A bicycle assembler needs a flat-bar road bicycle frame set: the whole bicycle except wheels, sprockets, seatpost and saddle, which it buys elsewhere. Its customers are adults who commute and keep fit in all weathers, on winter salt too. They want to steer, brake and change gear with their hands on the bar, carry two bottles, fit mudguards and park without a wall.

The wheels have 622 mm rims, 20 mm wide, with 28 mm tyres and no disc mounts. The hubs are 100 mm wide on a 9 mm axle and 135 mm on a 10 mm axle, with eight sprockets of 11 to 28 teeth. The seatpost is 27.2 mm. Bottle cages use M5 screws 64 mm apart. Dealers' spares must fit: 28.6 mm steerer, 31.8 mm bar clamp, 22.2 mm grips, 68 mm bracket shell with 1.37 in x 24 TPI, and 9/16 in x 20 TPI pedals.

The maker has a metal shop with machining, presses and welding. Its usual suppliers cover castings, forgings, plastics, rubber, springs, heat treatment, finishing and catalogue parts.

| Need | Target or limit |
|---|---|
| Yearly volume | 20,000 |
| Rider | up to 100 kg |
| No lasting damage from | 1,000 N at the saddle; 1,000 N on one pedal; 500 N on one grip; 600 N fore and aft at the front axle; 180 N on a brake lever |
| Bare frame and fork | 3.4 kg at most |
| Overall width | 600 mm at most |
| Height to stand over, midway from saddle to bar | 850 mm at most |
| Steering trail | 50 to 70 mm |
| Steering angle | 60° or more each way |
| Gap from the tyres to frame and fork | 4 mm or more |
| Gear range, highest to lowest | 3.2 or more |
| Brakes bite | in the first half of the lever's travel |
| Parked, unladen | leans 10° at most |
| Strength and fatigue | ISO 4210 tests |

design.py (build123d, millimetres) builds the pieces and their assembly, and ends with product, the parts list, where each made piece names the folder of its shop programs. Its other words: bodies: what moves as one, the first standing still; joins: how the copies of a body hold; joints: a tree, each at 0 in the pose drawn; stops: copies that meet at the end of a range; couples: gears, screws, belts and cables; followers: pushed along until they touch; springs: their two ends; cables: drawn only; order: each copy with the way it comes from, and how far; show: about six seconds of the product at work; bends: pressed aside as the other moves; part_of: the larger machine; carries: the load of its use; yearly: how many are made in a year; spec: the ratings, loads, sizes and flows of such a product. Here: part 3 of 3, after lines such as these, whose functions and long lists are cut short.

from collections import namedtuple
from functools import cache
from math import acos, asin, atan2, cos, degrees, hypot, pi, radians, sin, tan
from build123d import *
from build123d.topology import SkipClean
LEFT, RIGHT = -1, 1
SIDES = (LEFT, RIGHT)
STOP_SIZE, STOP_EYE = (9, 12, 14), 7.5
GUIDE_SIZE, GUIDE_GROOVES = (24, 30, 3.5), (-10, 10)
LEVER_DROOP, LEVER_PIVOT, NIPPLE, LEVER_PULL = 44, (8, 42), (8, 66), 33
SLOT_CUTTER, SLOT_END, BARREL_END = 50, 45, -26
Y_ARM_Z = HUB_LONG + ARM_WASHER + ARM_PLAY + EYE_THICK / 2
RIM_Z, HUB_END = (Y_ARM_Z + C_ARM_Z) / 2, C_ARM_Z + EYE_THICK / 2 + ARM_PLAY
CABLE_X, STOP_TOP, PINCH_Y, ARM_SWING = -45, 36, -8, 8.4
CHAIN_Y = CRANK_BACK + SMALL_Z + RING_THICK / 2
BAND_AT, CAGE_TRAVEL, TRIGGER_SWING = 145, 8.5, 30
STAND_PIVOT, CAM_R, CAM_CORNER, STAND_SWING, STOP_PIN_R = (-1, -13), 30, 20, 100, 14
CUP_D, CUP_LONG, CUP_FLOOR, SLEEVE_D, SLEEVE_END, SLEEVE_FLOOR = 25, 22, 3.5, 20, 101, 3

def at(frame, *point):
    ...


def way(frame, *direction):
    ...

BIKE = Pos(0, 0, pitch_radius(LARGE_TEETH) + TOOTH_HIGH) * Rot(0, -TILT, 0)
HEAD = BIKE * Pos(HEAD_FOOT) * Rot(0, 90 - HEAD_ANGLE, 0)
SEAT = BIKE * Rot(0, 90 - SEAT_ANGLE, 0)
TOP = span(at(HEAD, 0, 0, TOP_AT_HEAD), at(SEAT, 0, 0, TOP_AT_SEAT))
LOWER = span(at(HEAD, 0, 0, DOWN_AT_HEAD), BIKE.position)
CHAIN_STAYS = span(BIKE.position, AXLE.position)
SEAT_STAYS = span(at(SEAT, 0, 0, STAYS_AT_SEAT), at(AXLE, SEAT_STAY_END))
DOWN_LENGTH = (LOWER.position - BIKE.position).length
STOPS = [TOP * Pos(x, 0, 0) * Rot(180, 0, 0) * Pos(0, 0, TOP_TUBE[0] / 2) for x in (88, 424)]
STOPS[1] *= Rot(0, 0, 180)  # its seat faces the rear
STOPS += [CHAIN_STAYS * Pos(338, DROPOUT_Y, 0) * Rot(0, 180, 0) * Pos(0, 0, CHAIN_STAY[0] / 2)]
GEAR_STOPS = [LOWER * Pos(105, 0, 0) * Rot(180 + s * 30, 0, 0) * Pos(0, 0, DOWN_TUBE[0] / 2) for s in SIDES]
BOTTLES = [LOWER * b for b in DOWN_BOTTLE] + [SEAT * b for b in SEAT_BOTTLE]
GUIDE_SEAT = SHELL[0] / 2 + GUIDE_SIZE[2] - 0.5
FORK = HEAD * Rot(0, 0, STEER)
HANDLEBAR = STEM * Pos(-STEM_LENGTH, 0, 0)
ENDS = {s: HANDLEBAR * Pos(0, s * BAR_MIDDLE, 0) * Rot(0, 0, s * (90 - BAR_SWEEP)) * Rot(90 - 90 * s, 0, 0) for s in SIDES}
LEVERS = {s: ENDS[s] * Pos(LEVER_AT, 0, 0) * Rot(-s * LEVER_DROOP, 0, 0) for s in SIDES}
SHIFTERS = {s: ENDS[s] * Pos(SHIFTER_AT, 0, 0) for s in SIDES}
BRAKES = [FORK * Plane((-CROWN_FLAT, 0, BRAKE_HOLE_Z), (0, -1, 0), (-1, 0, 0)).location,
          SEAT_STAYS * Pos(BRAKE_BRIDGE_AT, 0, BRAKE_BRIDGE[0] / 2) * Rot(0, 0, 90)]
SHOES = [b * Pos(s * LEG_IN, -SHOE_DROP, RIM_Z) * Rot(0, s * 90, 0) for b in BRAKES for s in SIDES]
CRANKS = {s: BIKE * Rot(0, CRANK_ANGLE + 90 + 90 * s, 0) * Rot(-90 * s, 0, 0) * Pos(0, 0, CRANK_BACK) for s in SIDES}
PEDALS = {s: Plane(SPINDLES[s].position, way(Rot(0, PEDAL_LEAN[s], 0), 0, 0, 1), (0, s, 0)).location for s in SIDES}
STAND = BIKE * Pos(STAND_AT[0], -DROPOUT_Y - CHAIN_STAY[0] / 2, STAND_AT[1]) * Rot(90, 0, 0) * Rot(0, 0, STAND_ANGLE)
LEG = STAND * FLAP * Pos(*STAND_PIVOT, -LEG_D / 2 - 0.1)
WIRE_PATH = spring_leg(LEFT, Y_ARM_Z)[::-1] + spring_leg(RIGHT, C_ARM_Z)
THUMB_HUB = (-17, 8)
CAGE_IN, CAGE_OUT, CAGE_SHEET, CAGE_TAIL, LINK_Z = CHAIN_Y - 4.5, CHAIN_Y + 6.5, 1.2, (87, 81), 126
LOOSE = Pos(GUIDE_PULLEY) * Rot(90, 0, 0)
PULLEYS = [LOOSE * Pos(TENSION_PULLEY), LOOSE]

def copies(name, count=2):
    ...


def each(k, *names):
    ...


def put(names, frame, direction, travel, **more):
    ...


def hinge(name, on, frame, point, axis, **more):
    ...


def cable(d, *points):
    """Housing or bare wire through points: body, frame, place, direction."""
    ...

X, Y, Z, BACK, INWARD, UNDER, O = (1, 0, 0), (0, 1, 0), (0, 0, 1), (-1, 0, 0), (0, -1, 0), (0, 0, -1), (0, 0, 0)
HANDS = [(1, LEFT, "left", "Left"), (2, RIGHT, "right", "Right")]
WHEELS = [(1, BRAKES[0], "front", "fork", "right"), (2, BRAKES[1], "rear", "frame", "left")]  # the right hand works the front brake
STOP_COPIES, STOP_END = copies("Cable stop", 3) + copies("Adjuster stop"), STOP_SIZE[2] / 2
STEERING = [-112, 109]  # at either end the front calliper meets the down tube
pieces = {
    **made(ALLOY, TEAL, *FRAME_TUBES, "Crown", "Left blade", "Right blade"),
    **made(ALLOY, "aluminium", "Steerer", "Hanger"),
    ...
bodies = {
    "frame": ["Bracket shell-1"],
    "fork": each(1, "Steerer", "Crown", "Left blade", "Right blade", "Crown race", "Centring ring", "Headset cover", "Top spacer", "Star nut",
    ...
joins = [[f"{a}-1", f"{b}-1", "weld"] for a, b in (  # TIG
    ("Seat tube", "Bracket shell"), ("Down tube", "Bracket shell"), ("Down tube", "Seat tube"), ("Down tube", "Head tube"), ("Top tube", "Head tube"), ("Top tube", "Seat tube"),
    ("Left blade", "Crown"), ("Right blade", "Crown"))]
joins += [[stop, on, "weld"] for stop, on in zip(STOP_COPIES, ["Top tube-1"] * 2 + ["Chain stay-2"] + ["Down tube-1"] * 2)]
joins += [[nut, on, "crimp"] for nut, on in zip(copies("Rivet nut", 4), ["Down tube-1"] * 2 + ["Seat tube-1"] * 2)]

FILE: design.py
joins += [[f"{a}-1", f"{b}-1", how] for a, b, how in (
    ("Seat collar", "Seat tube", "clamp"), ("Steerer", "Crown", "press"), ("Crown race", "Steerer", "press"),
    ("Star nut", "Steerer", "press"), ("Stem", "Steerer", "clamp"),
    ("Front derailleur", "Seat tube", "clamp"),
    ("Stand bracket", "Chain stay", "clamp"), ("Stand liner", "Left seat stay", "clamp"), ("Stand sleeve", "Stand leg", "press"),
    ("Stop pin", "Stand leg", "press"), ("Sleeve pin", "Stand leg", "press"), ("Stand foot", "Stand leg", "press"))]

joints = [
    hinge("fork", "frame", FORK, O, Z, range=STEERING, holds_by="hand", lifted=True),
    hinge("cranks", "frame", BIKE, O, INWARD, lifted=True),
    {"name": "cage", "type": "slide", "on": "frame", "moves": "cage", "at": at(SEAT, 0, CHAIN_Y, LINK_Z), "axis": Y, "range": [0, CAGE_TRAVEL]},
    hinge("tension pulley", "frame", PULLEYS[0], O, Z), hinge("guide pulley", "frame", PULLEYS[1], O, Z),
    hinge("stand", "frame", LEG, O, UNDER, range=[0, STAND_SWING], holds_by=["Stand cup-1", "Stand bracket-1"], lifted=True),
    {"name": "stand cup", "type": "slide", "on": "stand", "moves": "stand cup", "at": at(LEG, CAM_R, 0, 0), "axis": way(LEG, *X), "range": [0, 6]},
]
stops = [{"joint": "stand", "at": end, "between": ["Stop pin-1", "Stand bracket-1"]} for end in (0, STAND_SWING)]
couples = [{"follows": "cage", "drive": "left trigger", "ratio": CAGE_TRAVEL / TRIGGER_SWING, "cable": True},
           {"follows": "tension pulley", "drive": "cranks", "between": ["Pulley-1", "Small ring-1"], "belt": "Chain-1"},
           {"follows": "guide pulley", "drive": "cranks", "between": ["Pulley-2", "Small ring-1"], "belt": "Chain-1", "crossed": True}]
springs = [{"copy": "Stand spring-1", "from": ["stand cup", at(LEG, CAM_R + CUP_FLOOR, 0, 0)], "to": ["stand", at(LEG, SLEEVE_END - SLEEVE_FLOOR, 0, 0)]}]

for k, s, side, Side in HANDS:
    bodies |= {f"{side} lever": [f"Brake lever-{k}"], f"{side} trigger": [f"{Side} trigger-1"],
               f"{side} pedal": each(k, "Pedal body", "Large outer ring", "Small outer ring", "Pedal cap")}
    joins += [[f"Chain stay-{k}", f"{other}-1", "weld"] for other in ("Bracket shell", "Stay bridge", f"{Side} dropout")]
    joins += [[f"{Side} seat stay-1", f"{other}-1", "weld"] for other in ("Seat tube", "Brake bridge", f"{Side} dropout")]
    joins += [[f"Bar shell-{k}", "Handlebar-1", "glue"], ["Stem-1", f"Bar shell-{k}", "clamp"]]
    joins += [[f"Grip-{k}", "Handlebar-1", "press"], [f"Bar plug-{k}", "Handlebar-1", "press"], [f"Lever bracket-{k}", "Handlebar-1", "clamp"],
              [f"{Side} shifter-1", "Handlebar-1", "clamp"], [f"{Side} crank-1", "Bracket spindle-1", "press"],
              *[[f"{name}-{k}", f"Pedal body-{k}", "press"] for name in ("Large outer ring", "Small outer ring", "Pedal cap")],
              [f"Large inner ring-{k}", f"{Side} pedal spindle-1", "press"], [f"Small inner ring-{k}", f"{Side} pedal spindle-1", "press"]]
    # The calliper's spring returns the lever through the wire
    joints += [hinge(f"{side} lever", "fork", LEVERS[s], (*LEVER_PIVOT, 0), UNDER, range=[0, LEVER_PULL], holds_by="hand"),
               hinge(f"{side} trigger", "fork", SHIFTERS[s], (*THUMB_HUB, -s * 37), (0, 0, s), range=[0, TRIGGER_SWING],
                     holds_by=[f"{Side} trigger-1", f"{Side} shifter-1"]),
               hinge(f"{side} pedal", "cranks", PEDALS[s], O, Z)]
    stops += [{"joint": f"{side} lever", "at": 0, "between": each(k, "Brake lever", "Lever bracket")},
              {"joint": f"{side} lever", "at": LEVER_PULL, "between": each(k, "Brake lever", "Grip")}]

for k, brake, wheel, mount, hand in WHEELS:
    y_body, c_body = f"{wheel} Y arm", f"{wheel} C arm"
    bodies |= {y_body: each(k, "Y arm", "Brake adjuster") + each(2 * k - 1, "Brake shoe", "Shoe washer", "Shoe nut"),
               c_body: each(k, "C arm", "Pinch washer", "Pinch bolt") + each(2 * k, "Brake shoe", "Shoe washer", "Shoe nut")}
    for body, axis in ((y_body, Z), (c_body, UNDER)):  # with a wheel in, the rim stops the shoes before the end of this swing
        joints += [hinge(body, mount, brake, (0, 0, RIM_Z), axis, range=[0, ARM_SWING])]
        couples += [{"follows": body, "drive": f"{hand} lever", "ratio": ARM_SWING / LEVER_PULL, "cable": True}]
    springs += [{"copy": f"Brake spring-{k}", "from": [y_body, at(brake, *WIRE_PATH[0])], "to": [c_body, at(brake, *WIRE_PATH[-1])]}]

LEVER_OUT, BRAKE_IN, BRAKE_PINCH = (BARREL_END - 10, NIPPLE[1], 0), (CABLE_X, STOP_TOP + 10, Y_ARM_Z), (CABLE_X, PINCH_Y, RIM_Z + 1)
HOUSINGS = {
    "front": [[("fork", LEVERS[RIGHT], LEVER_OUT, BACK), ("fork", FORK, (-135, -10, 115), (0.3, -1, -0.4)), ("fork", FORK, (-70, 15, 90), (0.6, 1, -0.6)),
               ("front Y arm", BRAKES[0], BRAKE_IN, INWARD)]],
    "rear": [[("fork", LEVERS[LEFT], LEVER_OUT, BACK), ("fork", FORK, (-130, -15, 90), (0.6, 0.2, -1)), ("frame", HEAD, (-20, -32, 45), X),
              ("frame", STOPS[0], (2 - STOP_END, 0, STOP_EYE), X)],
             [("frame", STOPS[1], (2 - STOP_END, 0, STOP_EYE), BACK), ("frame", TOP, (464, -19, -9), (1, -0.4, 0.5)), ("frame", SEAT, (0, -28, 465), (1, 0, 0.3)),
              ("rear Y arm", BRAKES[1], BRAKE_IN, INWARD)]]}
GEAR_RUNS = {s: [("fork", SHIFTERS[s], (-50, 20, -27 * s), BACK), ("fork", FORK, (-120, s * 8, 80), (0.3, 0, -1)), ("frame", HEAD, (-10, s * 30, 8), (1, 0, -0.25)),
                 ("frame", stop, (-8 - STOP_END, 0, STOP_EYE), X), ("frame", LOWER, (DOWN_LENGTH, groove, -GUIDE_SEAT), X), ("frame", BIKE, (0, groove, -GUIDE_SEAT), X)]
             for s, stop, groove in zip(SIDES, GEAR_STOPS, GUIDE_GROOVES)}
cables = [
    *[cable(4.5, *run) for runs in HOUSINGS.values() for run in runs],
    *[cable(1.6, (f"{hand} lever", LEVERS[RIGHT if hand == "right" else LEFT], (*NIPPLE, 0), BACK), *sum(HOUSINGS[wheel], []),
            (f"{wheel} C arm", brake, BRAKE_PINCH, INWARD), (f"{wheel} C arm", brake, Vector(BRAKE_PINCH) - (0, 35, 0), INWARD))
      for _, brake, wheel, _, hand in WHEELS],
    *[cable(4, *GEAR_RUNS[s][:-2]) for s in SIDES],
    cable(1.2, ("left trigger", SHIFTERS[LEFT], (THUMB_HUB[0], 20, 27), BACK), *GEAR_RUNS[LEFT], ("frame", SEAT, (28, 0, 0), Z),
          ("cage", SEAT, (22, 22, BAND_AT + 28), Z)),
    cable(1.2, ("right trigger", SHIFTERS[RIGHT], (THUMB_HUB[0], 20, -27), BACK), *GEAR_RUNS[RIGHT]),
    cable(4, ("frame", LOOSE, (-34, -6, 30), BACK), ("frame", Pos(), (-68, -182, 12), (-1, 1, 0)), ("frame", Pos(), (-90, -95, 9), Y),
          ("frame", Pos(), (-66, 0, 2), (0.4, 1, 0))),
]

order = [
    {"put": ["Bracket shell-1"]}, put("Seat tube-1", SEAT, Z, 40), put("Down tube-1", LOWER, BACK, 60), put("Top tube-1", TOP, BACK, 40),
    put("Head tube-1", HEAD, BACK, 60), put(copies("Chain stay"), CHAIN_STAYS, X, 40), put("Stay bridge-1", CHAIN_STAYS, X, 120),
    put(each(1, "Left seat stay", "Right seat stay"), SEAT_STAYS, X, 40), put("Brake bridge-1", SEAT_STAYS, X, 120),
    put(each(1, "Left dropout", "Right dropout"), BIKE, X, 40),
    *[put(name, place, Z, 15) for name, place in zip(STOP_COPIES, STOPS + GEAR_STOPS)],
    put(copies("Gear adjuster"), LOWER, BACK, 12),
    *[put(f"{name}-{k + 1}", place, Z, 15) for k, place in enumerate(BOTTLES) for name in ("Rivet nut", "Bottle screw")],
    put("Hanger-1", BIKE, Y, 20), put(copies("Hanger screw"), BIKE, Y, 20), put("Cable guide-1", BIKE, UNDER, 20), put("Guide screw-1", BIKE, UNDER, 20),
    put("Seat collar-1", SEAT, Z, 20), put("Collar bolt-1", SEAT, INWARD, 25),
    put(each(1, "Headset outer ring", "Headset inner ring"), HEAD, UNDER, 15), put(each(2, "Headset outer ring", "Headset inner ring"), HEAD, Z, 15),
    {"group": "fork", "steps": [{"put": ["Crown-1"]}, put(each(1, "Left blade", "Right blade"), FORK, UNDER, 20), put("Steerer-1", FORK, Z, 30),
                                put("Crown race-1", FORK, Z, 230), put("Star nut-1", FORK, Z, 30)]},
    put("@fork", FORK, UNDER, 230),
    *[put(name, FORK, Z, 90) for name in ("Centring ring-1", "Headset cover-1", *copies("Spacer"), "Stem-1", "Top spacer-1", "Top cap-1", "Cap bolt-1")],
    put(copies("Stem bolt"), FORK, INWARD, 30),
    {"group": "bar", "steps": [{"put": ["Handlebar-1"]}, put("Bar shell-1", HANDLEBAR, Z, 20), put("Bar shell-2", HANDLEBAR, UNDER, 20),
                               *[step for k, s, _, Side in HANDS for step in (
        put(each(1, f"{Side} shifter", f"{Side} trigger"), ENDS[s], X, 210), put(f"Lever bracket-{k}", ENDS[s], X, 170),
        put(f"Clamp bolt-{k}", LEVERS[s], Z, 20), put(f"Brake lever-{k}", LEVERS[s], X, 30), put(f"Lever pivot-{k}", LEVERS[s], (0, 0, s), 25),
        put(f"Pivot nut-{k}", LEVERS[s], (0, 0, -s), 10), put(f"Lever adjuster-{k}", LEVERS[s], BACK, 15),
        *[put(f"{name}-{k}", ENDS[s], X, 130) for name in ("Grip ring", "Grip", "Bar plug")])]]},
    put("@bar", FORK, BACK, 40), put("Faceplate-1", FORK, BACK, 30), put(copies("Faceplate bolt", 4), FORK, BACK, 30),
    *[step for k, brake, wheel, _, _ in WHEELS for step in (
        {"group": f"{wheel} brake", "steps": [
            {"put": [f"Brake hub-{k}"]},
            *[put(f"{name}-{k}", brake, Z, 30) for name in ("Brake spring", "Hub washer", "Y arm", "Thrust washer", "C arm", "Centre washer")],
            put(f"{wheel.title()} centre bolt-1", brake, Z, 90), put(f"Brake adjuster-{k}", brake, Y, 15),
            put(f"Pinch washer-{k}", brake, BACK, 10), put(f"Pinch bolt-{k}", brake, BACK, 15),
            *[step for n in (2 * k - 1, 2 * k) for step in (
                put(f"Brake shoe-{n}", SHOES[n - 1], UNDER, 16), put(f"Shoe washer-{n}", SHOES[n - 1], Z, 12), put(f"Shoe nut-{n}", SHOES[n - 1], Z, 12))]]},
        put(f"@{wheel} brake", brake, Z, 55), put(f"Centre nut-{k}", brake, UNDER, 14))],
    put(each(1, "Front derailleur", "Front cage"), SEAT, Y, 30), put("Derailleur band-1", SEAT, INWARD, 30), put(copies("Band bolt"), SEAT, INWARD, 20),
    put(each(1, "Bracket cartridge", "Bracket spindle"), BIKE, Y, 100), put("Bracket cup-1", BIKE, INWARD, 45),
    {"group": "chainset", "steps": [{"put": ["Right crank-1"]}, put("Large ring-1", BIKE, INWARD, 20), put(copies("Ring spacer", 4), BIKE, INWARD, 10),
                                    put("Small ring-1", BIKE, INWARD, 20), put(copies("Ring bolt", 4), BIKE, INWARD, 25)]},
    put("@chainset", BIKE, Y, 30), put("Left crank-1", BIKE, INWARD, 30),
    *[step for k, s, side, Side in HANDS for step in (
        put(f"Crank bolt-{k}", CRANKS[s], Z, 30),
        {"group": f"{side} pedal", "steps": [
            {"put": [f"Pedal body-{k}"]}, put(each(k, "Large inner ring", "Large outer ring"), PEDALS[s], UNDER, 15),
            put(each(k, "Small inner ring", "Small outer ring"), PEDALS[s], Z, 25), put(f"{Side} pedal spindle-1", PEDALS[s], UNDER, 75),
            put(f"Pedal nut-{k}", PEDALS[s], Z, 20), put(f"Pedal cap-{k}", PEDALS[s], Z, 10)]},
        put(f"@{side} pedal", PEDALS[s], Z, 20))],
    {"put": ["Stand liner-1"], "in_place": "opened"},
    {"group": "stand", "steps": [
        {"put": ["Stand leg-1"]}, put("Stop pin-1", LEG, Z, 10), *[put(name, LEG, X, 270) for name in each(1, "Stand cup", "Stand spring", "Stand sleeve")],
        put("Sleeve pin-1", LEG, Z, 20), put("Stand foot-1", LEG, X, 30), put("Stand bracket-1", LEG, Z, 20), put("Stand rivet-1", LEG, Z, 15)]},
    put("@stand", STAND, Z, 40), put(copies("Stand spacer", 3), STAND, UNDER, 25), put("Stand back plate-1", STAND, UNDER, 15),
    put(copies("Stand screw", 3), STAND, Z, 35),
    put(["Rear derailleur-1", "Rear cage-1", *copies("Pulley")], LOOSE, Z, 50), {"put": ["Chain-1"], "in_place": "threaded"},
]

product = {
    "name": "Flat-bar bicycle frame set", "yearly": 20000, "part_of": "bicycle",
    "pieces": pieces, "bodies": bodies, "joins": joins, "joints": joints, "stops": stops, "couples": couples, "springs": springs,
    "followers": [{"joint": "stand cup", "between": ["Stand cup-1", "Stand bracket-1"], "toward": -1}],
    "bends": [["Chain-1", name] for name in ("Front cage-1", "Left crank-1", "Pedal body-1")],
    "cables": cables, "order": order,
    "carries": [{"on": ["Seat tube-1"], "newtons": 1000}],
    "spec": {"mates": [["Hanger-1", "M10x1"]],
             "loads": [{"joint": f"{side} lever", "newtons": 180} for _, _, side, _ in HANDS],
             "work": [{"drive": f"{hand} lever", "by": "hand", "out": f"{wheel} C arm", "travel": ARM_SWING} for _, _, wheel, _, hand in WHEELS]},
    "show": [{"move": {"fork": 30}, "seconds": 0.7}, {"move": {"fork": 0, "left lever": LEVER_PULL, "right lever": LEVER_PULL}, "seconds": 0.9},
             {"move": {"left lever": 0, "right lever": 0, "stand": STAND_SWING}, "seconds": 1}, {"move": {"stand": 0}, "seconds": 0.7},
             {"move": {"cranks": 720, "left pedal": 720, "right pedal": -720, "right trigger": TRIGGER_SWING}, "seconds": 2.5, "steady": True},
             {"move": {"left trigger": TRIGGER_SWING}, "seconds": 0.4}],
}
